We want to add a big statement clock to our home range: an open-frame wall clock with Roman numerals and a cluster of turning gears in the middle, the sort of thing people hang over a sofa. The wall should show through it. Plan on 20,000 a year. It should be between 650 and 850 mm across, stand no more than 65 mm off the wall, and weigh at most 3.5 kg without batteries, because one person hangs it on one ordinary screw (4 mm shank, 8 mm head). People tug at clocks, so it has to take 100 N straight down on that screw.

The gears are what sells it. The biggest one should go round once every 10 to 30 seconds, and they should keep going for at least four months on a set of batteries. If they stop, the clock must still tell the time. No cable: ordinary AA cells, 14.5 x 50.5 mm at most, changed without tools. Owners will lay it face down on a table to do that, and only the frame may touch the table. It lives indoors in dry rooms.

It has to sell for about €110, so aim for €30 to make, tooling aside. We have our own joinery, spray shop, laser and press shop. The usual subcontractors do moulding, die casting, machining, wire forming, cold heading and plating, and the catalogue houses have clock parts. Tell me early if something doesn't add up.

# The design

**What the brief fixes**

- Four months is about 2,900 hours. A pair of AA alkaline cells holds roughly 2,500 mAh, so the gears may draw 0.85 mA on average. This limit governs the drive.
- The clock must tell the time when the gears stop, so the two need separate power and separate motion.
- Only the frame may touch the table, so the frame must stand in front of the hands.
- I size the hanging for 115 N, almost four times the weight of a 3 kg clock.

**How big for 3.5 kg**

I choose 760 mm across. The wooden pieces then weigh about 2.5 kg and the rest about 0.5 kg. At 850 mm the wood would grow by a quarter, to 3.1 kg, and the clock to 3.6 kg.

**Layout: the numerals are the spokes**

A rim holds a flat ring cut into twelve numerals. Their strokes, 10 to 19 mm wide, run from an outer band to an inner band. The inner band carries a centre disc, and the disc carries the gears.

| Choice | Taken | Alternative, and why it loses |
|---|---|---|
| Numerals | One 6 mm MDF ring, about 0.65 kg | 1 mm steel: about 1.25 kg, which takes the clock to 3.6 kg |
| Rim | Six pine segments, about 1.5 kg | Solid MDF: about 2.3 kg, so the clock nears 4 kg and would have to shrink |
| Rim blank | Six boards of 420 x 100 x 38 mm, 0.0096 m³ | One 760 mm square: 0.022 m³, more than twice the wood to pay for |
| Gear drive | Its own quartz stepping gear motor, 0.6 mA | Brushed motor: typically tens of mA against 0.85 allowed |
| Gear drive | As above | Gearing up from the minute shaft: even 2 rpm is a 120:1 step-up, leaving 5.9 / 120 = 0.05 mN m |
| Hands | 0.61 mm aluminium | Steel of equal thickness: 2.9 times the weight, too much for the movement |

**Depth, from table to wall**

Levels count from the disc's face. The minute hand's cap nut ends at 35.4 mm. The rim is 38 mm thick with a 0.5 mm facing, and its front lies at 36.9 mm, so the nut clears a table by 1.5 mm. Behind, the battery lid reaches 18.5 mm. The hanger and two bumpers put the wall at 20.6 mm, which leaves 2.1 mm. The total is 57.5 mm.

**A gear train that cannot lock**

The motor turns at 7 rpm. Its 32-tooth wheel drives a 68-tooth centre gear, so the large front gear fixed to that turns at 7 x 32 / 68 = 3.3 rpm, once in 18 s. Six more gears branch off without a closed loop.

All working teeth are module 1 with 0.5 mm of backlash. Bearing play can bring the centre gear and a neighbour 0.35 mm closer, which uses 0.25 mm. The centre gear is moulded in colour, so only the neighbour's two flanks are painted, which uses 0.08 mm. About 0.17 mm is left for moulding error.

One moulded surround sets every gear post, the motor's seat and the movement's hole, so the centre distances come from one tool. The centre gear runs on a brass sleeve clamped round the movement's bush. The sleeve is 13.9 mm long and the hub 13.5 mm, so the nut clamps the sleeve and leaves the gear 0.4 mm free. No gear touches the hand shafts.

I estimate that the train asks 0.4 mN m dry and 0.2 mN m oiled, against 0.7 mN m from the motor. These are ordering figures, to be proved on samples.

**Hands that stay where they are set**

The minute hand reaches 260 mm, into the numerals, and the hour hand 200 mm. A 98 mm tail offsets part of the minute hand's weight. I estimate 49 g cm of unbalance, so the movement is ordered for 60.

The minute hand sits on two flats. The hour hand has a slit brass collet, bored 4.93 mm for a 5 mm pipe, so it can be turned to agree with the minute hand. The hour hub's lip clears the minute hand by 2.4 mm.

**Hanging**

The rim is half-lapped over 7 degrees, or 44 mm at mid-width. Under 115 N the bending moment at XII is 115 x 360 / π = 13,200 N mm. Counting only the 32.4 mm of wood in front of the rebate, the stress is 1.5 MPa. At the joints at III and IX the moment is 0.18 x 115 x 360 = 7,500 N mm. Where a lap ends, as little as 19 - 5.6 = 13.4 mm of wood carries it, at 2.1 MPa. A 100 N tug on top of the clock's own 30 N raises these to 1.7 and 2.4 MPa. Both are low for clear pine, which breaks at about 80 MPa along the grain and 3 MPa across it, so at about 11 MPa with the grain at 30 degrees to the rim, as it is at the joints.

A steel keyhole bridge takes the wall screw. Six spring clips press the numeral ring into the rim, and a lug at XII sets its angle.

**Pieces and processes at 20,000 a year**

| Piece | Material | Process, and what it asks |
|---|---|---|
| Rim segments | Pine | Routed from both sides; all alike, so any can be the top |
| Rim facing | Paper laminate | Steel-rule die; one piece covers the joints |
| Numeral ring, centre disc | MDF | Routed and painted; rounded inside corners, bare glue lands |
| Surround, ornaments, display gears | ABS | Moulded; walls mostly 2 to 3 mm, surround and double gear cored from behind |
| Driving wheel | Acetal | Moulded |
| Gear pins | Cold-heading steel | Headed, knurled, brass-plated |
| Sleeve, hour hub | Brass | Turned |
| Hands | Aluminium 5052 | Blanked, pierced, painted |
| Hanger | Steel DC01 | Progressive die, zinc-plated |
| Clips | Spring steel | Compound die, phosphated |

The large, small and double gears are each used twice, so three moulds make six gears.

**Bought parts**

These are the sweep movement, gear motor, two-cell holder with snap-on lid, hand nut, centre nut, washers, E-clip, screws, bumpers, leads with their clip, and cells. One cell runs the hands and two run the gears.

**Order of assembly**

1. Glue the rim, sand and paint it as one ring, then glue on the facing.
2. Lay six gears on the surround's posts, oil them and press in the pins while the floor can still lie on an anvil. Add the motor, driving wheel and E-clip.
3. Screw the surround and ornaments to the disc, then fit the cell holder and solder the leads.
4. With the rim face down, seat the numeral ring, glue in the disc, and fit clips, hanger and bumpers.
5. Put in the movement from behind. From the front add pads, sleeve, the centre and front gears already cemented together, washer and nut, then the hands.
6. Fit the cells and lid.

**Check against the brief**

| Target | Verdict |
|---|---|
| 650 to 850 mm across | Met: 760 mm |
| Wall shows through | Met: about two thirds of the space between the numeral bands is open |
| 65 mm off the wall | Met: 57.5 mm |
| 3.5 kg without batteries | Likely but unproven: about 3 kg by estimate, up to 3.2 kg with dense wood, which is within a tenth of the limit; cap the pine's density and weigh the first samples |
| One screw, 4 mm shank and 8 mm head | Met: 4.5 mm slot, 9 mm entry |
| 100 N downward | To be tested: the rim holds by calculation, but the bending of the hanger's feet, with the load 18 mm behind the rim, must still be worked out, and the two wood screws' grip needs proof |
| Biggest gear, 10 to 30 s a turn | Met at the motor's ordered speed: 18 s |
| Four months of gears | To be tested: 2,500 / 0.6 = 4,170 h, about 170 days |
| Time without gears | Met: separate cells and drives |
| No cable, AA cells, no tools | Met: snap-on lid and open movement bay; bays of 14.8 x 53.6 mm take the largest cell |
| Only the frame on the table | Not yet shown: 1.5 mm as drawn, less the ring's sag under the works and the thickness tolerances, which must be calculated; to be tested while cells are pushed in. If the nut touches, the rim must be thicker; 7.5 mm of depth is spare |
| Dry rooms | Met: wood and MDF are painted; the open gears will gather dust, so the four-month test must include it |
| €30 to make | Not costed; short pine boards, shared gear moulds and bought drives serve it, but quotes and our own shop hours must be added up before tooling is ordered |

Three more weak spots stay open. There is no switch, so the gears run until the cells come out; I have to ask you whether that will do. The hour collet's grip varies with its bore, from an estimated 6 to 16 mN m over 0.03 mm either way; the hand needs 3, so the bore must be held to that band. The ornaments need 13 mm screws beside the 16 mm ones of the same diameter, because a longer one would show; they need a different finish, so that nobody mixes them up.

design.py (build123d, millimetres) builds the pieces and their assembly, and ends with product, the parts list, where each made piece names the folder of its shop programs. Its other words: bodies: what moves as one, the first standing still; joins: how the copies of a body hold; joints: a tree, each at 0 in the pose drawn; flexible: thin and springy; couples: gears, screws, belts and cables; cables: drawn only; order: each copy with the way it comes from, and how far; show: about six seconds of the product at work; stands: false if it is held, hung or bolted down; mounted: what a wall, door or bench holds; yearly: how many are made in a year; spec: the ratings, loads, sizes and flows of such a product.

FILE: design.py
"""Open-frame wall clock with Roman numerals and a cluster of moving gears.

Each piece lies face up: x to the right, y toward XII, z toward the viewer.
Levels (..._Z) count from the face of the centre disc; angles run anticlockwise from III.
"""
from math import acos, cos, degrees, pi, radians, sin, tan

from build123d import *


# Rim, numeral ring and centre disc
RIM_R, OPENING_R, RIM_EDGE = 380, 340, 2
RIM_T, FACING_T, BOARD_T = 38, 0.5, 6  # the rim stands 1.5 mm beyond the cap nut, so that the clock can lie on its face
SEGMENTS, LAP = 6, 7  # pieces in the rim, and degrees that each is half-lapped with the next
DIAL_R, DISC_R, SEAT_PLAY, DISC_PLAY, DISC_SEAT = 350, 175, 1, 0.3, 2
LUG_W, LUG_Y, LUG_PLAY, LUG_ROOT, DISC_FLAT = 15, 356, 0.25, 3, 165  # a lug on the ring and a flat on the disc set XII
WINDOW_R, BAND_R, BAND_IN_R = 320, 180, 156
CORNER_R = 1.3  # the cutter's radius in the corners of the numerals
CLIP_PRESS = 0.4  # the ring stands so far out of its rebate, and bends each clip with 29 N or more
REBATE_R, REBATE_DEPTH = DIAL_R + SEAT_PLAY, BOARD_T - CLIP_PRESS
RIM_Z = CLIP_PRESS - DISC_SEAT
NUMERALS = {  # strokes: offset at the inner band, offset at the outer band, width
    1: [(0, 0, 16)],
    2: [(-12, -12, 15), (12, 12, 15)],
    3: [(-23, -23, 15), (0, 0, 15), (23, 23, 15)],
    4: [(-22, -22, 17), (11, -2, 10), (11, 25, 15)],
    5: [(-1, -19, 17), (2, 20, 13)],
    6: [(-16, -40, 15), (-14, 1, 15), (22, 22, 15)],
    7: [(-21, -35, 14), (-21, -7, 11), (10, 10, 14), (30, 30, 14)],
    8: [(-28, -44, 14), (-28, -17, 11), (1, 1, 14), (21, 21, 14), (41, 41, 15)],
    9: [(-21, -21, 17), (23, -1, 17), (-2, 25, 11)],
    10: [(16, -16, 19), (-17, 18, 11)],
    11: [(-1, -25, 16), (-25, 3, 11), (20, 20, 15)],
    12: [(-8, -33, 17), (-32, -5, 11), (11, 11, 13), (30, 30, 15)],
}

# Clips, hanger, bumpers and screws
FIXING_R, SEGMENT = 365, 360 // SEGMENTS
CLIP_ANGLES = range(0, 360, SEGMENT)
CLIP_T, CLIP_W, CLIP_TAIL, CLIP_TOE = 0.76, 16, 7, 23
BUMPER_D, BUMPER_ANGLES = 25, (225, 315)  # as high as the hanger, so that the works stay off the wall
HANGER_T, HANGER_W, HANGER_L, HANGER_SPAN, HANGER_RISE, HANGER_PITCH = 1.52, 22, 60, 26, 19, 44
KEY_D, KEY_SLOT, KEY_DROP, KEY_Y, TAB_R = 9, 4.5, 7, -2.5, 2
SCREW_D, CLEAR_D, PILOT_D, WOOD_PILOT_D, WOOD_PILOT_DEPTH = 2.9, 3.2, 2.3, 2, 17
SMALL_D, SMALL_CLEAR_D, SMALL_PILOT_D, SMALL_WOOD_PILOT_D = 2.2, 2.4, 1.7, 1.5
RIM_HOLES = [(FIXING_R * cos(radians(a)), FIXING_R * sin(radians(a))) for a in CLIP_ANGLES]
HANGER_HOLES = [(side * HANGER_PITCH / 2, FIXING_R) for side in (-1, 1)]
SEGMENT_HOLES = [RIM_HOLES[1], *HANGER_HOLES]  # all segments are alike: any can be the top one

# Display gears
MODULE, BACKLASH, PRESSURE_ANGLE = 1, 0.5, 20  # paint takes 0.16 of the backlash
WALL, DRAFT, FACE_W, HUB_D, HUB_L, RING_H, FLOAT = 2, 1, 3, 10, 6, 1, 0.4
LARGE, SMALL, UPPER, FRONT = 64, 44, 52, 24  # teeth
CENTRE, DRIVER = 68, 32  # teeth
TRAIN = {  # gear: teeth, the gear it meshes with, direction from that gear, angle of its holes
    "bottom": (LARGE, "driver", 270, 10),
    "centre": (CENTRE, "driver", 90, 5),
    "left": (LARGE, "centre", 167, 0),
    "upper left": (SMALL, "left", 63, 0),
    "upper right": (SMALL, "centre", 27.5, 0),
    "right": (LARGE, "upper right", -27, 15),
    "lower right": (LARGE, "right", 236, 8),
}
HOLES = 6  # in each gear; their diameter and the radius they stand on:
LARGE_HOLES, SMALL_HOLES, DOUBLE_HOLES, FRONT_HOLES = (14, 19), (9.5, 13), (11, 16), (25, 34)
DOUBLE_RING, FRONT_RING, EYE_W = (24.2, 22), (50, 47.5), 1.4  # outer and inner radius; width of the eyes round a large gear's holes
FRONT_TIP_R, FRONT_ROOT_R, FRONT_BASE, FRONT_TIP = 56, 51.5, 7, 4.5
CENTRE_HOLES, DOUBLE_CORE_R = (14, 21), 23
PIN_BORE, PIN_D, POST_BORE, POST_D, HEAD_D, HEAD_H, PIT_D, PIT_DEPTH = 6, 5.8, 4, 8, 12, 2.5, 3, 0.8
SHANK_D, SHANK_L = 4.04, 5  # the rolled knurl rises to 4.3 and bites into the post; drawn at its mean diameter
PAD_T, WASHER_T, NUT_T, NUT_FLATS, BUSH_HOLE = 1.6, 0.5, 2, 11, 8.2
CENTRE_BORE, CENTRE_HUB_D, CENTRE_HUB_L, SPIGOT_D, SPIGOT_FLAT = 11, 17, 10.5, 15, 6.8
SLEEVE_D, SLEEVE_BORE, SLEEVE_EDGE, SLEEVE_L = 10.8, 8.1, 0.2, CENTRE_HUB_L + FACE_W + FLOAT
GEAR_Z = WALL + 2 * PAD_T
POST_Z, NUT_Z = GEAR_Z - 0.1, GEAR_Z + SLEEVE_L + WASHER_T

# Gear drive: a second quartz movement, brushless, that turns the driving wheel at 7 rpm and the front gear at 3.3 rpm
# It gives 0.7 mN m; the gears take 0.4 dry and 0.2 oiled. At 0.6 mA two AA cells last about 170 days.
MOTOR_RPM, MOTOR_TORQUE, MOTOR_WATTS = 7, 0.7, 0.0018
MOTOR_W, MOTOR_L, MOTOR_T, MOTOR_OFFSET, MOTOR_PITCH, EAR_W, MOTOR_TAGS = 40, 56, 16, -9, 48, 7, -28
MOTOR_BOSS_D, MOTOR_BOSS_H, MOTOR_HOLE = 6, 4, 6.15  # its boss centres it in the surround's floor
SHAFT_D, SHAFT_FLAT, SHAFT_L, DRIVER_L = 3, 1, 11, 4  # D-shaft; the driving wheel seats on the end of the flat
GROOVE_D, E_CLIP_D, E_CLIP_T, E_CLIP_Z = 2.3, 6, 0.6, GEAR_Z + DRIVER_L + 0.1  # DIN 6799
OUTPUT_Y = -MODULE * (CENTRE + DRIVER) / 2
MOTOR_SCREWS = [(side * MOTOR_PITCH / 2, OUTPUT_Y) for side in (-1, 1)]

# Movement (M8 x 0.75 bush, 5 mm hour pipe, I-shaft) and cell holder (AA, IEC R6)
MOVEMENT_W, MOVEMENT_T, BUSH_D, BUSH_L, PIPE_D, MINUTE_D, MINUTE_FLATS = 56, 16, 8, 22, 5, 4, 3
THREAD_L, CAP_DEPTH, CAP_H = 3, 2.9, 3.3
CELL_D, CELL_L, CELL_Y, CELL_Z, BAY_D, BAY_L = 14.3, 50.3, -18.5, -8.8, 14.8, 53.6
HOLDER_X, HOLDER_W, HOLDER_L, HOLDER_Z, HOLDER_BACK, BAY_PITCH, LID_T = 58, 34, 66, -1, -17, 16, 1.5
HOOK_W, HOOK_T, HOOK_L, BARB = 10, 1, 8, 0.4  # the lid's two hooks, sloped both ways
HOLDER_SCREWS = [(HOLDER_X + x, y) for x in (-11, 11) for y in (-40, 40)]
LEAD_CLIP_AT, TAG_Z = (54, -58), -13
DISC_WINDOWS = [(0, -31, MOVEMENT_W + 1, 119), (HOLDER_X, 0, HOLDER_W + 1, HOLDER_L + 1)]

# Hands: each edge is a chain of arcs through (distance from the shaft, half width)
HAND_T, FLATS_PLAY, HOUR_Z, MINUTE_Z = 0.61, 0.15, 28, 31.5
FLANGE_D, FLANGE_T, NECK_D, NECK_BORE, NECK_HOLE, LIP_D, LIP_H = 7.5, 0.5, 6, 4.4, 6.1, 7, 0.5  # hub of the hour hand
# Its four fingers push on with about 5 N and slip at 11 mN m, against the hand's unbalance of 3
COLLET_D, COLLET_L, COLLET_BORE, GRIP_D, GRIP_L, LEAD_IN, SLIT_W = 5.7, 5, 5.05, PIPE_D - 0.07, 0.8, 0.2, 0.5
HOUR_ANGLE, MINUTE_ANGLE = 46.5, 131
HOUR_HUB_R, MINUTE_HUB_R = 13, 15.5
HOUR_EDGE = [(0, 7), (55, 6.7), (105, 5.5), (125, 7.5), (142, 14), (158, 6), (175, 2.2), (187, 1.4), (200, 1)]
MINUTE_EDGE = [(-98, 1), (-83, 3.5), (-68, 7.5), (-42, 5.5), (-10, 11), (0, 12), (10, 10), (40, 7), (70, 8),
               (105, 8.8), (150, 5), (172, 6), (193, 13.5), (208, 6), (226, 2.3), (243, 1.4), (260, 1)]
HOUR_DIAMOND, MINUTE_DIAMOND = (142, 30, 18), (193, 28, 16)  # centre, length, width

UP = (Align.CENTER, Align.CENTER, Align.MIN)
DOWN = (Align.CENTER, Align.CENTER, Align.MAX)


def polar(r, angle, centre=(0, 0)):
    return centre[0] + r * cos(radians(angle)), centre[1] + r * sin(radians(angle))


def meshed(turn, mate_teeth, teeth, direction, near=0):
    """The turn, close to `near`, at which a gear's teeth lie in the gaps of its mate."""
    pitch = 360 / teeth
    exact = direction + 180 + pitch / 2 + (direction - turn) * mate_teeth / teeth
    return exact + round((near - exact) / pitch) * pitch


SEAT, TURN, TEETH = {"driver": (0, OUTPUT_Y)}, {"driver": 0}, {"driver": DRIVER}
for gear, (count, mate, way, holes_at) in TRAIN.items():
    TEETH[gear] = count
    SEAT[gear] = polar(MODULE * (count + TEETH[mate]) / 2, way, SEAT[mate])
    TURN[gear] = meshed(TURN[mate], TEETH[mate], count, way, holes_at)
PINNED = [gear for gear in TRAIN if gear != "centre"]

# Surround: one lobe round each gear
SURROUND_H, RIDGE_W, SPUR_H, SPUR_BASE, SPUR_TIP = 14, 10, 4.5, 5.5, 2
LOBES = {  # radius of the well, spurs on a full circle, angle of the first
    "centre": (60, 34, 2), "left": (36, 28, 4), "upper left": (25, 22, 2), "upper right": (26, 0, 0),
    "right": (36, 28, 12), "lower right": (36, 28, 6), "bottom": (36, 28, 3),
}
THROATS = [((8, -58), 31), ((58, -8), 28)]  # centre and radius of the openings between the wells
STUD_AT, STUD_D, BOSS_D = (-58, -42), 8, 7.6
FIXED_AT = (-86, 69)  # the fixed wheel that lies half under the ridge: rim, ring and hollow hub
FIXED_SECTION = [(0, 0), (24.5, 0), (24.3, 8), (22.5, 8), (22.3, 2.5), (19.7, 2.5), (19.5, 6.5), (17.7, 6.5), (17.5, 2.5),
                 (5.5, 2.5), (5.3, 9), (2.7, 9), (2.5, 2), (0, 2)]
SURROUND_SCREWS = [polar(LOBES[gear][0] + RIDGE_W / 2, angle, SEAT[gear])
                   for gear, angle in (("centre", 85), ("left", 188), ("bottom", 195), ("right", -20))]
ORNAMENTS = {"large": (-79, -60), "small": (61, 88)}
LARGE_ORNAMENT, SMALL_ORNAMENT = (22, 14, 10.5, 5.5), (17, 12, 7.2, 2.6)  # tip radius, teeth, radius and width of the slots
STEM_D, STEM_H = 7, 5


def involute_gear(module, teeth, backlash):
    """Spur gear outline with a tooth on +x."""
    pitch_r, pressure = module * teeth / 2, radians(PRESSURE_ANGLE)
    base_r, root_r, tip_r = pitch_r * cos(pressure), pitch_r - 1.25 * module, pitch_r + module

    def half(r):
        roll = acos(min(1, base_r / r))
        return degrees((pi * module - backlash) / 4 / pitch_r + tan(pressure) - pressure - tan(roll) + roll)

    with BuildLine() as tooth:
        for side in (-1, 1):
            ThreePointArc([polar(r, side * half(r)) for r in (root_r, pitch_r, tip_r)])
        Line(polar(tip_r, -half(tip_r)), polar(tip_r, half(tip_r)))
        Line(polar(root_r, half(root_r)), polar(root_r, 360 / teeth - half(root_r)))
    return Face(Wire([edge for place in PolarLocations(0, teeth) for edge in (place * tooth.line).edges()]))


def spurred(root_r, tip_r, count, base, tip, first=0):
    """Disc with straight-sided ornamental teeth."""
    with BuildSketch() as outline:
        Circle(root_r)
        if count:
            with PolarLocations(0, count, first):
                Polygon((root_r - 0.5, -base / 2), (tip_r, -tip / 2), (tip_r, tip / 2), (root_r - 0.5, base / 2), align=None)
    return outline.sketch


def flatted(d, flat):
    """Round section with one flat, `flat` from its axis."""
    with BuildSketch() as section:
        Circle(d / 2)
        split(bisect_by=Plane.YZ.offset(flat), keep=Keep.BOTTOM)
    return section.sketch


def make_ring(outside, bore, length):
    with BuildPart() as ring:
        Cylinder(outside / 2, length, align=UP)
        Hole(bore / 2)
    return ring.part


def lugged(r, play=0, reach=0):
    """Circle with a round-ended lug at XII, `play` wider a side and `reach` longer."""
    with BuildSketch() as outline:
        Circle(r)
        SlotCenterPoint((0, DIAL_R), (0, LUG_Y + reach), LUG_W + 2 * play)
        fillet([v for v in outline.vertices() if v.Y > r / 2 and v.Y < r], LUG_ROOT)
    return outline.sketch


def disc_outline(play=0):
    return Rot(Z=90) * flatted(2 * (DISC_R + play), DISC_FLAT + play)


def sector(start, end):
    """Wedge from the centre out past the rim."""
    with BuildSketch() as wedge:
        Polygon((0, 0), polar(2 * RIM_R, start), polar(2 * RIM_R, end), align=None)
    return wedge.sketch


def drafted_down(sketch, top, depth):
    """Prism that narrows downward from the level `top`."""
    with BuildPart() as prism:
        extrude(sketch, amount=depth, taper=DRAFT)
    return prism.part.mirror(Plane.XY.offset(top / 2))


def bead(outer_r, inner_r, level, height):
    """Raised ring with sloping sides."""
    with BuildPart() as ring, Locations((0, 0, level)):
        Cone(outer_r, outer_r - 0.2, height, align=UP)
        Cone(inner_r, inner_r + 0.2, height, align=UP, mode=Mode.SUBTRACT)
    return ring.part


def bent_strip(path, t, bend_r, width):
    """Strip along x, bent along the (x, z) path of its middle."""
    with BuildPart() as strip:
        with BuildSketch(Plane.XZ):
            with BuildLine():
                FilletPolyline(path, radius=bend_r + t / 2)
            trace(line_width=t)
        extrude(amount=width / 2, both=True)
        ends = strip.edges().filter_by(Axis.Z).group_by(Axis.X)
        fillet(ends[0] + ends[-1], TAB_R)
    return strip.part


def make_rim():
    # The segment at XII, grain along its chord; the glued ring is sanded and painted as one
    start, end = 90 - SEGMENT / 2, 90 + SEGMENT / 2
    with BuildPart() as rim:
        with BuildSketch():
            Circle(RIM_R)
            Circle(OPENING_R, mode=Mode.SUBTRACT)
        extrude(amount=RIM_T)
        fillet(rim.edges().group_by(Axis.Z)[-1], RIM_EDGE)
        extrude(sector(start - LAP / 2, end + LAP / 2), amount=RIM_T, mode=Mode.INTERSECT)
        extrude(sector(end - LAP / 2, end + LAP), amount=RIM_T / 2, mode=Mode.SUBTRACT)  # half laps
        extrude(Pos(Z=RIM_T / 2) * sector(start - LAP, start + LAP / 2), amount=RIM_T / 2, mode=Mode.SUBTRACT)
        extrude(lugged(REBATE_R, LUG_PLAY, SEAT_PLAY), amount=REBATE_DEPTH, mode=Mode.SUBTRACT)  # rebate and notch
        with Locations(SEGMENT_HOLES):
            Cylinder(WOOD_PILOT_D / 2, WOOD_PILOT_DEPTH, align=UP, mode=Mode.SUBTRACT)
    return rim.part


def make_rim_facing():
    return make_ring(2 * (RIM_R - RIM_EDGE), 2 * (OPENING_R + RIM_EDGE), FACING_T)


def make_numeral_ring():
    with BuildSketch() as windows:
        Circle(WINDOW_R)
        Circle(BAND_R, mode=Mode.SUBTRACT)
        for hour, strokes in NUMERALS.items():
            with Locations(Rot(Z=-30 * hour)):
                for foot, head, width in strokes:
                    lean = (head - foot) / (WINDOW_R - BAND_R)
                    corners = [(foot + lean * (y - BAND_R) + side * width / 2, y)
                               for side, y in ((-1, BAND_IN_R), (1, BAND_IN_R), (1, OPENING_R), (-1, OPENING_R))]
                    Polygon(corners, align=None, mode=Mode.SUBTRACT)
        fillet(windows.vertices(), CORNER_R)
    with BuildPart() as ring:
        with BuildSketch():
            add(lugged(DIAL_R))
            Circle(BAND_IN_R, mode=Mode.SUBTRACT)
            add(windows.sketch, mode=Mode.SUBTRACT)
        extrude(amount=BOARD_T)
        extrude(disc_outline(DISC_PLAY), amount=DISC_SEAT, mode=Mode.SUBTRACT)  # rebate that centres and keys the disc
    return ring.part


def make_centre_disc():
    with BuildPart() as disc:
        extrude(disc_outline(), amount=BOARD_T)
        with BuildSketch() as windows:  # for movement, drive and cell holder
            for x, y, width, height in DISC_WINDOWS:
                with Locations((x, y)):
                    Rectangle(width, height)
            fillet(windows.vertices(), 3.3)
        extrude(amount=BOARD_T, mode=Mode.SUBTRACT)
        with Locations(*SURROUND_SCREWS, *ORNAMENTS.values()):
            Hole(CLEAR_D / 2)
        with Locations(HOLDER_SCREWS):
            Hole(SMALL_WOOD_PILOT_D / 2)
    return disc.part


def make_clip():
    # Flat spring leaf, screwed to the rim's back; its toe presses the numeral ring into the rebate
    with BuildPart() as clip:
        with BuildSketch(), Locations(((CLIP_TAIL - CLIP_TOE) / 2, 0)):
            RectangleRounded(CLIP_TAIL + CLIP_TOE, CLIP_W, TAB_R)
        extrude(amount=-CLIP_T)
        Hole(CLEAR_D / 2)
    return clip.part


def keyhole():
    with BuildSketch() as hole:
        with Locations((0, KEY_Y)):
            Circle(KEY_D / 2)
        with Locations((0, KEY_Y + KEY_DROP / 2)):
            SlotCenterToCenter(KEY_DROP, KEY_SLOT, rotation=90)
    return hole.sketch


def make_hanger():
    # Keyhole bridge that keeps the movement off the wall
    foot, top = -HANGER_T / 2, HANGER_T / 2 - HANGER_RISE
    half = [(HANGER_SPAN / 2, top), (HANGER_SPAN / 2, foot), (HANGER_L / 2, foot)]
    with BuildPart() as hanger:
        add(bent_strip([(-x, z) for x, z in half[::-1]] + half, HANGER_T, HANGER_T, HANGER_W))
        extrude(keyhole(), amount=-HANGER_RISE, mode=Mode.SUBTRACT)
        with GridLocations(HANGER_PITCH, 0, 2, 1):
            Hole(CLEAR_D / 2)
    return hanger.part


def wells(grow):
    """Outline of all the gear wells, `grow` wider, with rounded cusps."""
    with BuildSketch() as outline:
        for centre, r in [(SEAT[gear], lobe[0]) for gear, lobe in LOBES.items()] + THROATS:
            with Locations(centre):
                Circle(r + grow)
        fillet(outline.vertices(), 1 + max(0, WALL - grow))
    return outline.sketch


def make_surround():
    depth = SURROUND_H - WALL
    posts = [SEAT[gear] for gear in PINNED]
    with BuildPart() as fixed_wheel:
        with BuildSketch(Plane.XZ):
            Polygon(FIXED_SECTION, align=None)
        revolve(axis=Axis.Z)
    with BuildPart() as surround:
        with BuildSketch(), Locations(STUD_AT):
            Circle(STUD_D / 2)
        extrude(amount=SURROUND_H + RING_H, taper=DRAFT)
        add(Pos(FIXED_AT) * fixed_wheel.part)
        for gear, (well_r, spurs, first) in LOBES.items():
            root_r = well_r + RIDGE_W
            extrude(Pos(SEAT[gear]) * spurred(root_r, root_r + SPUR_H, spurs, SPUR_BASE, SPUR_TIP, first), amount=SURROUND_H, taper=DRAFT)
        # The ridge is cored from behind, round four screw bosses
        extrude(wells(RIDGE_W - WALL), amount=depth, taper=DRAFT, mode=Mode.SUBTRACT)
        with Locations(STUD_AT):
            Cone(STUD_D / 2 - 1.6, STUD_D / 2 - 1.8, depth, align=UP, mode=Mode.SUBTRACT)
        add(drafted_down(wells(WALL), depth, depth))
        with Locations(SURROUND_SCREWS):
            Cone(BOSS_D / 2 - 0.2, BOSS_D / 2, depth, align=UP)
            Cone(PILOT_D / 2 + 0.05, PILOT_D / 2 - 0.07, depth, align=UP, mode=Mode.SUBTRACT)
        add(drafted_down(wells(0), SURROUND_H, depth), mode=Mode.SUBTRACT)
        with BuildSketch(Plane.XY.offset(WALL)), Locations(posts):
            Circle(POST_D / 2)
        extrude(amount=POST_Z - WALL, taper=DRAFT)
        with BuildSketch(Plane.XY.offset(WALL)), Locations(MOTOR_SCREWS):  # bosses for the drive
            Circle(2.5)
        extrude(amount=POST_Z - FLOAT - WALL, taper=DRAFT)
        for places, d in ((posts, POST_BORE), ([(0, 0)], BUSH_HOLE), ([SEAT["driver"]], MOTOR_HOLE), (MOTOR_SCREWS, SMALL_PILOT_D)):
            with Locations(places):
                Hole(d / 2, SURROUND_H)
    return surround.part


def pierced_gear(teeth, holes, hub_d=HUB_D, hub_l=HUB_L, bore=PIN_BORE):
    """Toothed rim on a web with six holes."""
    with BuildPart() as gear:
        extrude(involute_gear(MODULE, teeth, BACKLASH), amount=FACE_W)
        with Locations((0, 0, WALL)):
            Cylinder(MODULE * teeth / 2 - 3, FACE_W, align=UP, mode=Mode.SUBTRACT)
        with BuildSketch(Plane.XY.offset(WALL)):
            Circle(hub_d / 2)
        extrude(amount=hub_l - WALL, taper=DRAFT)
        with PolarLocations(holes[1], HOLES):
            Hole(holes[0] / 2)
        Hole(bore / 2)
    return gear.part


def make_large_gear():
    hole_d, pitch_r = LARGE_HOLES
    with BuildPart() as gear:
        add(pierced_gear(LARGE, LARGE_HOLES))
        eye = bead(hole_d / 2 + EYE_W, hole_d / 2, WALL, RING_H)
        with PolarLocations(pitch_r, HOLES):
            add(eye)
    return gear.part


def make_small_gear():
    return pierced_gear(SMALL, SMALL_HOLES)


def make_centre_gear():
    # The front gear is cemented on its flatted spigot
    with BuildPart() as gear:
        add(pierced_gear(CENTRE, CENTRE_HOLES, CENTRE_HUB_D, CENTRE_HUB_L, CENTRE_BORE))
        extrude(Pos(Z=CENTRE_HUB_L) * flatted(SPIGOT_D - 0.2, SPIGOT_FLAT - 0.1), amount=FACE_W)
        Cone(CENTRE_BORE / 2, CENTRE_BORE / 2 + 0.13, CENTRE_HUB_L + FACE_W, align=UP, mode=Mode.SUBTRACT)
    return gear.part

def make_double_gear():
    with BuildPart() as gear:
        extrude(involute_gear(MODULE, LARGE, BACKLASH), amount=FACE_W)
        extrude(Pos(Z=FACE_W) * involute_gear(MODULE, UPPER, BACKLASH), amount=FACE_W)
        add(bead(*DOUBLE_RING, HUB_L, RING_H))
        Cone(DOUBLE_CORE_R, DOUBLE_CORE_R - 0.2, HUB_L - WALL, align=UP, mode=Mode.SUBTRACT)  # cored from behind
        Cone(HUB_D / 2 - 0.4, HUB_D / 2 - 0.3, HUB_L - WALL, align=UP)
        with PolarLocations(DOUBLE_HOLES[1], HOLES):
            Hole(DOUBLE_HOLES[0] / 2)
        Hole(PIN_BORE / 2)
    return gear.part


def make_front_gear():
    with BuildPart() as gear:
        extrude(spurred(FRONT_ROOT_R, FRONT_TIP_R, FRONT, FRONT_BASE, FRONT_TIP, first=3), amount=FACE_W)
        with BuildSketch(Plane.XY.offset(WALL)):
            Circle(FRONT_RING[0] - 1)
            Circle(CENTRE_HUB_D / 2 + WALL, mode=Mode.SUBTRACT)
        extrude(amount=FACE_W, mode=Mode.SUBTRACT)
        add(bead(*FRONT_RING, WALL, FACE_W + RING_H - WALL))
        with PolarLocations(FRONT_HOLES[1], HOLES):
            Hole(FRONT_HOLES[0] / 2)
        extrude(flatted(SPIGOT_D, SPIGOT_FLAT), amount=FACE_W, mode=Mode.SUBTRACT)
    return gear.part


def ornament(tip_r, teeth, slot_r, slot_w):
    """Fixed gear on a stem, with a raised ring, three curved slots and a hollow hub."""
    root_r = tip_r - 4
    with BuildPart() as gear:
        extrude(spurred(root_r, tip_r, teeth, 4.5, 1.5), amount=FACE_W)
        add(bead(root_r - 1.5, root_r - 3.7, FACE_W, RING_H))
        add(bead(slot_r - slot_w / 2 - 1.2, 2.3, FACE_W, WALL))
        with BuildSketch(), PolarLocations(0, 3, 30):
            SlotArc(CenterArc((0, 0), slot_r, -30, 60, mode=Mode.PRIVATE), slot_w)
        extrude(amount=FACE_W, mode=Mode.SUBTRACT)
        Cone(STEM_D / 2, STEM_D / 2 + 0.1, STEM_H, align=DOWN)
        Cone(PILOT_D / 2 + 0.06, PILOT_D / 2, STEM_H, align=DOWN, mode=Mode.SUBTRACT)
        Hole(PILOT_D / 2)
    return gear.part


def make_large_ornament():
    return ornament(*LARGE_ORNAMENT)


def make_small_ornament():
    return ornament(*SMALL_ORNAMENT)


def make_gear_pin():
    """Shoulder pin with a domed head and a pit in its middle; z = 0 at the shoulder."""
    neck = HUB_L + FLOAT
    with BuildPart() as pin:
        with BuildSketch(Plane.XZ):
            with BuildLine():
                Polyline((PIT_D / 2, neck + HEAD_H), (0, neck + HEAD_H - PIT_DEPTH), (0, -SHANK_L), (SHANK_D / 2 - 0.3, -SHANK_L),
                         (SHANK_D / 2, 0.6 - SHANK_L), (SHANK_D / 2, 0), (PIN_D / 2, 0), (PIN_D / 2, neck), (HEAD_D / 2, neck), (HEAD_D / 2, neck + 1))
                TangentArc((PIT_D / 2, neck + HEAD_H), (HEAD_D / 2, neck + 1), tangent=(1, 0))
            make_face()
        revolve(axis=Axis.Z)
    return pin.part


def make_sleeve():
    # Bearing of the centre gear, clamped on the movement's bush
    with BuildPart() as sleeve:
        Cylinder(SLEEVE_D / 2, SLEEVE_L, align=UP)
        chamfer(sleeve.edges().filter_by(GeomType.CIRCLE), SLEEVE_EDGE)
        Hole(SLEEVE_BORE / 2)
    return sleeve.part


def make_driving_wheel():
    with BuildPart() as wheel:
        extrude(involute_gear(MODULE, DRIVER, BACKLASH), amount=FACE_W)
        Cylinder(POST_D / 2, DRIVER_L, align=UP)
        extrude(flatted(SHAFT_D + 0.1, SHAFT_FLAT + 0.05), amount=DRIVER_L, mode=Mode.SUBTRACT)
    return wheel.part


def hand_outline(edge, hub_r, diamond):
    with BuildSketch() as outline:
        with BuildLine():
            for n in range(0, len(edge) - 2, 2):
                ThreePointArc(edge[n:n + 3])
            mirror(about=Plane.XZ)
            for x, y in (edge[0], edge[-1]):
                Line((x, y), (x, -y))
        make_face()
        Circle(hub_r)
        x, length, width = diamond
        with BuildSketch(mode=Mode.SUBTRACT) as opening:
            Polygon((x - length / 2, 0), (x, -width / 2), (x + length / 2, 0), (x, width / 2), align=None)
            fillet(opening.vertices(), 0.5)
        fillet([v for v in outline.vertices() if abs(v.X) > hub_r and (round(v.X, 1), round(abs(v.Y), 1)) in (edge[0], edge[-1])], 0.6)
    return outline.sketch


def make_hour_hand():
    with BuildPart() as hand:
        extrude(hand_outline(HOUR_EDGE, HOUR_HUB_R, HOUR_DIAMOND), amount=HAND_T)
        Hole(NECK_HOLE / 2)
    return hand.part


def hour_collet(neck_l):
    """Split collet with a lead-in and a land at its tip; the neck's shoulder stops on the end of the movement's 5 mm hour pipe."""
    tip = -FLANGE_T - COLLET_L
    with BuildPart() as collet:
        with BuildSketch(Plane.XZ):
            Polygon([(d / 2, z) for d, z in (
                (GRIP_D + 2 * LEAD_IN, tip), (COLLET_D, tip), (COLLET_D, -FLANGE_T), (FLANGE_D, -FLANGE_T), (FLANGE_D, 0),
                (NECK_D, 0), (NECK_D, neck_l), (NECK_BORE, neck_l), (NECK_BORE, 0), (COLLET_BORE, 0),
                (COLLET_BORE, tip + GRIP_L + LEAD_IN), (GRIP_D, tip + GRIP_L), (GRIP_D, tip + LEAD_IN))], align=None)
        revolve(axis=Axis.Z)
        with Locations((0, 0, tip)), PolarLocations(0, 2, 0, 180):
            Box(FLANGE_D, SLIT_W, COLLET_L, align=UP, mode=Mode.SUBTRACT)
    return collet.part


def make_hour_hub():
    with BuildPart() as hub:  # its lip is staked over the hand
        add(hour_collet(HAND_T))
        add(Pos(Z=HAND_T) * make_ring(LIP_D, NECK_BORE, LIP_H))
    return hub.part


def double_flat(d, flats):
    with BuildSketch() as section:
        Circle(d / 2)
        Rectangle(d + 1, flats, mode=Mode.INTERSECT)
    return section.sketch


def make_minute_hand():
    with BuildPart() as hand:
        extrude(hand_outline(MINUTE_EDGE, MINUTE_HUB_R, MINUTE_DIAMOND), amount=HAND_T)
        extrude(double_flat(MINUTE_D + FLATS_PLAY, MINUTE_FLATS + FLATS_PLAY), amount=HAND_T, mode=Mode.SUBTRACT)  # I-shaft
    return hand.part


# Bought parts, modelled to their outside sizes

def make_movement():
    with BuildPart() as case:
        with BuildSketch():
            RectangleRounded(MOVEMENT_W, MOVEMENT_W, 4)
        extrude(amount=-MOVEMENT_T)
        Cylinder(BUSH_D / 2, BUSH_L, align=UP)
        Cylinder(PIPE_D / 2 + 0.1, BUSH_L, align=UP, mode=Mode.SUBTRACT)
        with Locations((0, CELL_Y, CELL_Z)):  # cell bay
            Cylinder(BAY_D / 2, BAY_L, rotation=(0, 90, 0), mode=Mode.SUBTRACT)
            Box(BAY_L, CELL_D - 0.7, MOVEMENT_T, align=DOWN, mode=Mode.SUBTRACT)
        with Locations((18, 0, -MOVEMENT_T)):
            Cylinder(6, 1.5, align=DOWN)
    return case.part


def make_hour_pipe():
    with BuildPart() as pipe:
        Cylinder(PIPE_D / 2, HOUR_Z, align=UP)
        Hole(MINUTE_D / 2 + 0.05)
    return pipe.part


def make_minute_shaft():
    with BuildPart() as shaft:
        Cylinder(MINUTE_D / 2, MINUTE_Z, align=UP)
        extrude(Pos(Z=MINUTE_Z) * double_flat(MINUTE_D, MINUTE_FLATS), amount=THREAD_L)
    return shaft.part


def make_cap_nut():
    with BuildPart() as nut:
        Cylinder(4, CAP_H, align=UP)
        fillet(nut.edges().sort_by(Axis.Z)[-1], 1.5)
        Cylinder(MINUTE_D / 2, CAP_DEPTH, align=UP, mode=Mode.SUBTRACT)
    return nut.part


def make_motor():
    with BuildPart() as motor:
        with BuildSketch(), Locations((0, MOTOR_OFFSET)):
            RectangleRounded(MOTOR_W, MOTOR_L, 3)
        extrude(amount=-MOTOR_T)
        with BuildSketch():  # ears
            SlotCenterToCenter(MOTOR_PITCH, EAR_W)
        extrude(amount=-WALL)
        with GridLocations(MOTOR_PITCH, 0, 2, 1):
            Hole(SMALL_CLEAR_D / 2)
        add(make_ring(MOTOR_BOSS_D, SHAFT_D + 0.06, MOTOR_BOSS_H))
        with Locations((MOTOR_W / 2, MOTOR_TAGS, TAG_Z)), GridLocations(0, 6, 1, 2):  # solder tags
            Box(6, 2, 0.5)
    return motor.part


def make_motor_shaft():
    with BuildPart() as shaft:
        Cylinder(SHAFT_D / 2, GEAR_Z, align=UP)
        extrude(flatted(SHAFT_D, SHAFT_FLAT), amount=SHAFT_L)
        add(Pos(Z=E_CLIP_Z) * make_ring(E_CLIP_D, GROOVE_D, E_CLIP_T + 0.05), mode=Mode.SUBTRACT)
    return shaft.part


def make_e_clip():
    with BuildPart() as clip:
        add(make_ring(E_CLIP_D, GROOVE_D, E_CLIP_T))
        with Locations((E_CLIP_D / 2, 0)):
            Box(E_CLIP_D, 0.85 * GROOVE_D, E_CLIP_T, align=UP, mode=Mode.SUBTRACT)
    return clip.part


def barbs(level, width):
    """The lid's two barbs, or the notches for them in the holder's sides."""
    with BuildPart() as pair:
        with BuildSketch(Plane.XZ), Locations((0, level)), PolarLocations(HOLDER_W / 2, 2):
            Polygon((-BARB, 0), (0, -1.5 * BARB), (0, 1.5 * BARB), align=None)
        extrude(amount=width / 2, both=True)
    return pair.part


def make_cell_holder():
    with BuildPart() as holder:
        with BuildSketch(Plane.XY.offset(HOLDER_Z)):
            RectangleRounded(HOLDER_W, HOLDER_L, 3.5)
        extrude(amount=HOLDER_BACK - HOLDER_Z)
        with BuildSketch(Plane.XY.offset(-BOARD_T)):
            RectangleRounded(HOLDER_W, HOLDER_L + 22, 3.5)
        extrude(amount=-WALL)
        with Locations([(x - HOLDER_X, y) for x, y in HOLDER_SCREWS]):
            Hole(SMALL_CLEAR_D / 2)
        with Locations((0, 0, HOLDER_BACK)), GridLocations(BAY_PITCH, 0, 2, 1):
            Box(BAY_D, BAY_L, BAY_D, align=UP, mode=Mode.SUBTRACT)
        add(barbs(HOLDER_BACK + HOOK_L - 1, HOOK_W + 0.4), mode=Mode.SUBTRACT)
        with Locations((0, -HOLDER_L / 2, TAG_Z)), GridLocations(8, 0, 2, 1):  # solder tags
            Box(2, 6, 0.5)
    return holder.part


def make_holder_lid():
    with BuildPart() as lid:
        with BuildSketch():
            RectangleRounded(HOLDER_W + 2 * HOOK_T, HOLDER_L, 3.5)
        extrude(amount=-LID_T)
        with GridLocations(HOLDER_W + HOOK_T, 0, 2, 1):
            Box(HOOK_T, HOOK_W, HOOK_L, align=UP)
        add(barbs(HOOK_L - 1, HOOK_W))
    return lid.part


def make_contact():
    rise = BAY_L - CELL_L + 0.2
    with BuildPart() as leaf:
        with BuildSketch(Plane.XZ), Locations((-rise, 0)):
            Circle(2 * rise)
            Circle(2 * rise - 0.3, mode=Mode.SUBTRACT)
        extrude(amount=2, both=True)
        split(bisect_by=Plane.YZ)
    return leaf.part


def make_lead_clip():
    with BuildPart() as clip:
        Box(12, 10, 4, align=DOWN)
        with Locations((0, 0, -2)):
            Box(3, 10, 1.3, mode=Mode.SUBTRACT)
    return clip.part


def make_cell():
    with BuildPart() as cell:
        Cylinder(CELL_D / 2, CELL_L - 1.2, align=UP)
        Cylinder(2.55, CELL_L, align=UP)
    return cell.part


def make_screw(d, length, head_d, head_h, point):
    """Pan head screw with a cross recess."""
    with BuildPart() as screw:
        Cylinder(head_d / 2, head_h, align=UP)
        fillet(screw.edges().sort_by(Axis.Z)[-1], head_h / 2)
        Cylinder(d / 2, length, align=DOWN)
        chamfer(screw.edges().sort_by(Axis.Z)[0], point)
        with Locations((0, 0, head_h)), PolarLocations(0, 2, 0, 180):
            Box(head_d / 2, d / 5, head_h / 2, align=DOWN, mode=Mode.SUBTRACT)
    return screw.part


def make_centre_nut():
    with BuildPart() as nut:
        with BuildSketch():
            RegularPolygon(NUT_FLATS / 2, 6, major_radius=False)
        extrude(amount=NUT_T)
        Hole(BUSH_D / 2)
    return nut.part


def at(xy=(0, 0), level=0, turn=0):
    """A place on the clock as it hangs."""
    return Pos(Z=RIM_R) * Rot(X=90) * Pos(*xy, level) * Rot(Z=turn)


def behind(xy, level):
    return at(xy, level) * Rot(X=180)


def point(xy=(0, 0), level=0):
    return list(at(xy, level).position)


if __name__ == "__main__":
    large, small, double, pin = make_large_gear(), make_small_gear(), make_double_gear(), make_gear_pin()
    rim, clip, pad, cell, contact = make_rim(), make_clip(), make_ring(16, 8.4, PAD_T), make_cell(), make_contact()
    long_screw, ornament_screw = make_screw(SCREW_D, 16, 5.5, 2.4, 1), make_screw(SCREW_D, 13, 5.5, 2.4, 1)
    small_screw = make_screw(SMALL_D, 6.5, 4.2, 1.8, 0.8)
    bumper = Cone(0.42 * BUMPER_D, BUMPER_D / 2, HANGER_RISE, align=DOWN)
    bays = [at((HOLDER_X + side * BAY_PITCH / 2, 0), HOLDER_BACK + BAY_D / 2, side * 90) for side in (-1, 1)] + [at((0, CELL_Y), CELL_Z)]
    assembly = Compound(children=[
        *[at(level=RIM_Z, turn=n * SEGMENT) * rim for n in range(SEGMENTS)],  # Rim
        at(level=RIM_Z + RIM_T) * make_rim_facing(),  # Rim facing-1
        at(level=-DISC_SEAT) * make_numeral_ring(),  # Numeral ring-1
        at(level=-BOARD_T) * make_centre_disc(),  # Centre disc-1
        *[at(xy, RIM_Z, angle) * clip for xy, angle in zip(RIM_HOLES, CLIP_ANGLES)],  # Clip
        at((0, FIXING_R), RIM_Z) * make_hanger(),  # Hanger-1
        *[behind(xy, RIM_Z - CLIP_T) * long_screw for xy in RIM_HOLES],  # Rim screw
        *[behind(xy, RIM_Z - HANGER_T) * long_screw for xy in HANGER_HOLES],  # Rim screw
        *[at(polar(FIXING_R, angle), RIM_Z) * bumper for angle in BUMPER_ANGLES],  # Wall bumper
        at() * make_surround(),  # Surround-1
        at(ORNAMENTS["large"], STEM_H) * make_large_ornament(),  # Large ornament-1
        at(ORNAMENTS["small"], STEM_H) * make_small_ornament(),  # Small ornament-1
        *[behind(xy, -BOARD_T) * long_screw for xy in SURROUND_SCREWS],  # Surround screw
        *[behind(xy, -BOARD_T) * ornament_screw for xy in ORNAMENTS.values()],  # Ornament screw
        *[at(SEAT[gear], GEAR_Z, TURN[gear]) * large for gear in ("left", "lower right")],  # Large gear
        *[at(SEAT[gear], GEAR_Z, TURN[gear]) * small for gear in ("upper left", "upper right")],  # Small gear
        *[at(SEAT[gear], GEAR_Z, TURN[gear]) * double for gear in ("bottom", "right")],  # Double gear
        *[at(SEAT[gear], POST_Z) * pin for gear in PINNED],  # Gear pin
        at(level=GEAR_Z, turn=TURN["centre"]) * make_centre_gear(),  # Centre gear-1
        at(level=GEAR_Z + CENTRE_HUB_L, turn=TURN["centre"]) * make_front_gear(),  # Front gear-1
        *[at(level=WALL + n * PAD_T) * pad for n in range(2)],  # Spacer pad
        at(level=GEAR_Z) * make_sleeve(),  # Sleeve-1
        at(level=NUT_Z - WASHER_T) * make_ring(16, BUSH_HOLE, WASHER_T),  # Washer-1
        at(level=NUT_Z) * make_centre_nut(),  # Centre nut-1
        at(SEAT["driver"], GEAR_Z) * make_driving_wheel(),  # Driving wheel-1
        at(SEAT["driver"], E_CLIP_Z, -90) * make_e_clip(),  # E-clip-1
        at(SEAT["driver"]) * make_motor(),  # Motor-1
        at(SEAT["driver"]) * make_motor_shaft(),  # Motor shaft-1
        *[behind(xy, -WALL) * small_screw for xy in MOTOR_SCREWS],  # Motor screw
        *[behind(xy, -BOARD_T - WALL) * small_screw for xy in HOLDER_SCREWS],  # Small screw
        at((HOLDER_X, 0)) * make_cell_holder(),  # Cell holder-1
        at((HOLDER_X, 0), HOLDER_BACK) * make_holder_lid(),  # Holder lid-1
        at(LEAD_CLIP_AT, -BOARD_T) * make_lead_clip(),  # Lead clip-1
        *[bay * Pos(X=BAY_L / 2 - CELL_L) * Rot(Y=90) * cell for bay in bays],  # Cell
        *[bay * Pos(X=-BAY_L / 2) * contact for bay in bays[:2]],  # Holder contact
        bays[2] * Pos(X=-BAY_L / 2) * contact,  # Movement contact-1
        at() * make_movement(),  # Movement-1
        at() * make_hour_pipe(),  # Hour pipe-1
        at(turn=MINUTE_ANGLE) * make_minute_shaft(),  # Minute shaft-1
        at(level=HOUR_Z, turn=HOUR_ANGLE) * make_hour_hand(),  # Hour hand-1
        at(level=HOUR_Z) * make_hour_hub(),  # Hour hub-1
        at(level=MINUTE_Z, turn=MINUTE_ANGLE) * make_minute_hand(),  # Minute hand-1
        at(level=MINUTE_Z + HAND_T) * make_cap_nut(),  # Cap nut-1
    ])


def made(name, material, finish, **more):
    return {name: {"folder": name.lower().replace(" ", "_"), "material": material, "finish": finish, **more}}


def copies(name, *numbers):
    return [f"{name}-{n}" for n in numbers]


def thread(male, d, pitch, start, end):
    return {"male": male, "d": d, "pitch": pitch, "from": [0, 0, start], "to": [0, 0, end]}


def put(way, *names):
    return {"put": list(names), "from": way, "travel": 60}


def outward(angle):
    return [cos(radians(angle)), 0, sin(radians(angle))]


FORE, AFT, BRONZE = [0, -1, 0], [0, 1, 0], "#6e583a paint"
MOVEMENT = "high-torque quartz sweep clock movement 1.5 V, 56 x 56 x 16, 34.5 mm I-shaft, 5 mm hour shaft, for hands to 300 mm and 60 g cm"
HOLDER = "flanged battery holder 2 x AA in series, 3 V, spring contacts and solder tags"
MOTOR = f"quartz stepping gear motor for moving dials, 3 V {MOTOR_WATTS} W, {MOTOR_RPM} rpm, {MOTOR_TORQUE} mN m, 3 mm D-shaft"
GEAR_COPY = {"driver": "Driving wheel-1", "centre": "Centre gear-1", "left": "Large gear-1", "lower right": "Large gear-2",
             "upper left": "Small gear-1", "upper right": "Small gear-2", "bottom": "Double gear-1", "right": "Double gear-2"}
AXES = {**SEAT, "minute": (0, 0), "hour": (0, 0)}
HELD = {"minute": {"holds_by": ["Minute shaft-1", "Movement-1"]}}  # by the movement's own setting clutch

product = {
    "name": "Open-frame wall clock with moving gears",
    "yearly": 20000,
    "pieces": {
        **made("Rim", "pine", "#d6d6d6 paint"),
        **made("Rim facing", "card", "#d6d6d6 plastic"),
        **made("Numeral ring", "MDF", "#86693f paint"),
        **made("Centre disc", "MDF", "#c6c6ca paint"),
        **made("Clip", "spring steel", "blackened steel", flexible=True),
        **made("Hanger", "steel DC01", "zinc steel"),
        **made("Surround", "ABS", "#94764a paint"),
        **made("Large ornament", "ABS", BRONZE),
        **made("Small ornament", "ABS", BRONZE),
        **made("Large gear", "ABS", "#55422c paint"),
        **made("Small gear", "ABS", "#55422c paint"),
        **made("Double gear", "ABS", BRONZE),
        **made("Centre gear", "ABS", "#2e261c plastic"),
        **made("Front gear", "ABS", "#9a805a paint"),
        **made("Gear pin", "cold-heading steel C10C", "brass"),
        **made("Sleeve", "brass C360", "brass"),
        **made("Driving wheel", "acetal (POM)", "black plastic"),
        **made("Hour hand", "aluminium 5052-H32", "black paint"),
        **made("Hour hub", "brass C260", "brass", set=True, flexible=True),
        **made("Minute hand", "aluminium 5052-H32", "black paint"),
        "Rim screw": {"bought": "TAPPING 2.9x16"},
        "Surround screw": {"bought": "TAPPING 2.9x16"},
        "Ornament screw": {"bought": "TAPPING 2.9x13"},
        "Small screw": {"bought": "TAPPING 2.2x6.5"},
        "Motor screw": {"bought": "TAPPING 2.2x6.5"},
        "E-clip": {"bought": "DIN6799 2.3"},
        "Spacer pad": {"bought": "NYLON M8"},
        "Washer": {"bought": "clock movement washer 8.2 x 16 x 0.5", "material": "brass", "finish": "brass"},
        "Centre nut": {"bought": "clock movement fixing nut M8 x 0.75, 11 across flats x 2", "material": "brass", "finish": "brass",
                       "threads": [thread(False, BUSH_D, 0.75, 0, NUT_T)]},  # tightened dry
        "Wall bumper": {"bought": "FOOT 25x19"},
        "Lead clip": {"bought": "self-adhesive cable clip 12 x 10 x 4", "material": "PA6", "finish": "black plastic"},
        "Cell": {"bought": "CELL AA"},
        "Motor": {"bought": MOTOR, "material": "ABS", "finish": "black plastic", "grams": 30},
        "Motor shaft": {"bought": MOTOR, "material": "steel", "finish": "steel"},

        "Movement": {"bought": MOVEMENT, "material": "ABS", "finish": "black plastic", "grams": 38,
                     "threads": [thread(True, BUSH_D, 0.75, 0, BUSH_L)]},
        "Hour pipe": {"bought": MOVEMENT, "material": "acetal (POM)", "finish": "white plastic", "grams": 1},
        "Minute shaft": {"bought": MOVEMENT, "material": "brass", "finish": "brass", "grams": 3,
                         "threads": [thread(True, MINUTE_D, 0.5, MINUTE_Z, MINUTE_Z + THREAD_L)]},
        "Cap nut": {"bought": "clock hand cap nut M4 x 0.5", "material": "brass", "finish": "brass", "grams": 1,
                    "threads": [thread(False, MINUTE_D, 0.5, 0, CAP_DEPTH)]},
        "Movement contact": {"bought": MOVEMENT, "material": "spring steel", "finish": "steel", "flexible": True},
        "Cell holder": {"bought": HOLDER, "material": "ABS", "finish": "black plastic", "grams": 16},
        "Holder contact": {"bought": HOLDER, "material": "spring steel", "finish": "steel", "flexible": True},
        "Holder lid": {"bought": "snap-on lid supplied with the holder", "material": "ABS", "finish": "black plastic", "grams": 3},  # one unit with the holder
    },
    "bodies": {
        "frame": ["Rim-1"],
        "driver": ["Motor shaft-1", "Driving wheel-1", "E-clip-1"],
        "centre": ["Centre gear-1", "Front gear-1"],
        **{gear: [GEAR_COPY[gear]] for gear in PINNED},
        "minute": ["Minute shaft-1", "Minute hand-1", "Cap nut-1"],
        "hour": ["Hour pipe-1", "Hour hub-1", "Hour hand-1"],
    },
    "joins": [
        *[[f"Rim-{n + 1}", f"Rim-{(n + 1) % SEGMENTS + 1}", "glue"] for n in range(SEGMENTS)],
        *[["Rim facing-1", f"Rim-{n + 1}", "glue"] for n in range(SEGMENTS)],
        ["Centre disc-1", "Numeral ring-1", "glue"],  # on bare lands, in the ring's rebate
        *[[pin, "Surround-1", "press"] for pin in copies("Gear pin", *range(1, 7))],
        ["Front gear-1", "Centre gear-1", "glue"],
        ["E-clip-1", "Motor shaft-1", "snap"],
        ["Hour hub-1", "Hour hand-1", "stake"],
        ["Hour hub-1", "Hour pipe-1", "clamp"],
        ["Cell-3", "Movement-1", "snap"],
        ["Holder lid-1", "Cell holder-1", "snap"],
        ["Wall bumper-1", "Rim-3", "glue"],
        ["Wall bumper-2", "Rim-5", "glue"],
        ["Lead clip-1", "Centre disc-1", "glue"],
    ],
    "joints": [{"name": body, "type": "hinge", "on": "frame", "moves": body, "at": point(xy), "axis": AFT, **HELD.get(body, {})}
               for body, xy in AXES.items()],
    "couples": [
        *[{"follows": gear, "drive": mate, "ratio": -TEETH[mate] / teeth, "between": [GEAR_COPY[gear], GEAR_COPY[mate]]}
          for gear, (teeth, mate, *_) in TRAIN.items()],
        {"follows": "hour", "drive": "minute", "ratio": 1 / 12, "between": ["Hour pipe-1", "Minute shaft-1"]},
    ],
    # The leads are soldered to the tags of holder and motor; putting in the cells starts the gears
    # Plus is the holder's tag nearer the movement and the motor's upper tag; the red lead joins them
    "cables": [{"d": 1.2, "finish": f"{colour} plastic", "through": [
        ["frame", point((HOLDER_X + 4 * side, -HOLDER_L / 2 - 3), TAG_Z), [0, 0, -1]],
        ["frame", point((LEAD_CLIP_AT[0] + 0.7 * side, LEAD_CLIP_AT[1]), -BOARD_T - 2), [0, 0, -1]],
        ["frame", point((MOTOR_W / 2 + 3, OUTPUT_Y + MOTOR_TAGS - 3 * side), TAG_Z), [-1, 0, 0]]]} for colour, side in (("red", -1), ("black", 1))],
    "order": [
        put(AFT, "Rim-1"),
        *[put(outward(90 + n * SEGMENT), f"Rim-{n + 1}") for n in range(1, SEGMENTS)],
        put(FORE, "Rim facing-1"),
        {"group": "works", "steps": [
            put(FORE, "Centre disc-1"),
            {"group": "cluster", "steps": [
                put(FORE, "Surround-1"),
                *[put(FORE, GEAR_COPY[gear]) for gear in PINNED],  # pins and sleeve get a drop of thin silicone oil
                put(FORE, *copies("Gear pin", *range(1, 7))),  # pressed while the floor can still lie on a flat anvil
                put(AFT, "Motor-1", "Motor shaft-1"),
                put(AFT, *copies("Motor screw", 1, 2)),
                put(FORE, "Driving wheel-1"),
                {"put": ["E-clip-1"], "path": [[0, 0, 8], [0, -60, 0]]}]},
            put(FORE, "@cluster"),
            put(FORE, "Large ornament-1", "Small ornament-1"),
            put(AFT, *copies("Surround screw", 1, 2, 3, 4), *copies("Ornament screw", 1, 2)),
            put(AFT, "Cell holder-1", *copies("Holder contact", 1, 2)),
            put(AFT, *copies("Small screw", 1, 2, 3, 4), "Lead clip-1")]},
        put(AFT, "Numeral ring-1"),  # the rim lies on its face until the movement is in
        put(AFT, "@works"),
        put(AFT, *copies("Clip", *range(1, 7)), "Hanger-1", *copies("Wall bumper", 1, 2)),
        put(AFT, *copies("Rim screw", *range(1, 9))),
        put(AFT, "Movement-1", "Movement contact-1", "Hour pipe-1", "Minute shaft-1"),
        {"group": "centre gears", "steps": [put(FORE, "Centre gear-1"), put(FORE, "Front gear-1")]},
        *[put(FORE, name) for name in ("Spacer pad-1", "Spacer pad-2", "Sleeve-1", "@centre gears", "Washer-1", "Centre nut-1")],
        {"group": "hour hand", "steps": [put(FORE, "Hour hub-1"), put(FORE, "Hour hand-1")]},
        *[put(FORE, name) for name in ("@hour hand", "Minute hand-1", "Cap nut-1")],
        put(AFT, *copies("Cell", 1, 2, 3)),  # by the owner, without a tool
        put(AFT, "Holder lid-1"),
    ],
    "show": [{"move": {"driver": MOTOR_RPM * 360 / 10, "minute": 720}, "seconds": 6, "steady": True}],
    "stands": False,
    "mounted": ["Hanger-1"],  # it only hangs by its keyhole on the user's wall screw
    "spec": {"size": [760, 57.5, 760], "grams": 2900, "volts": 3, "watts": MOTOR_WATTS, "run_hours": 4000,
             "loads": [{"on": "Rim-1", "newtons": 115, "way": [0, 0, -1]}]},
}
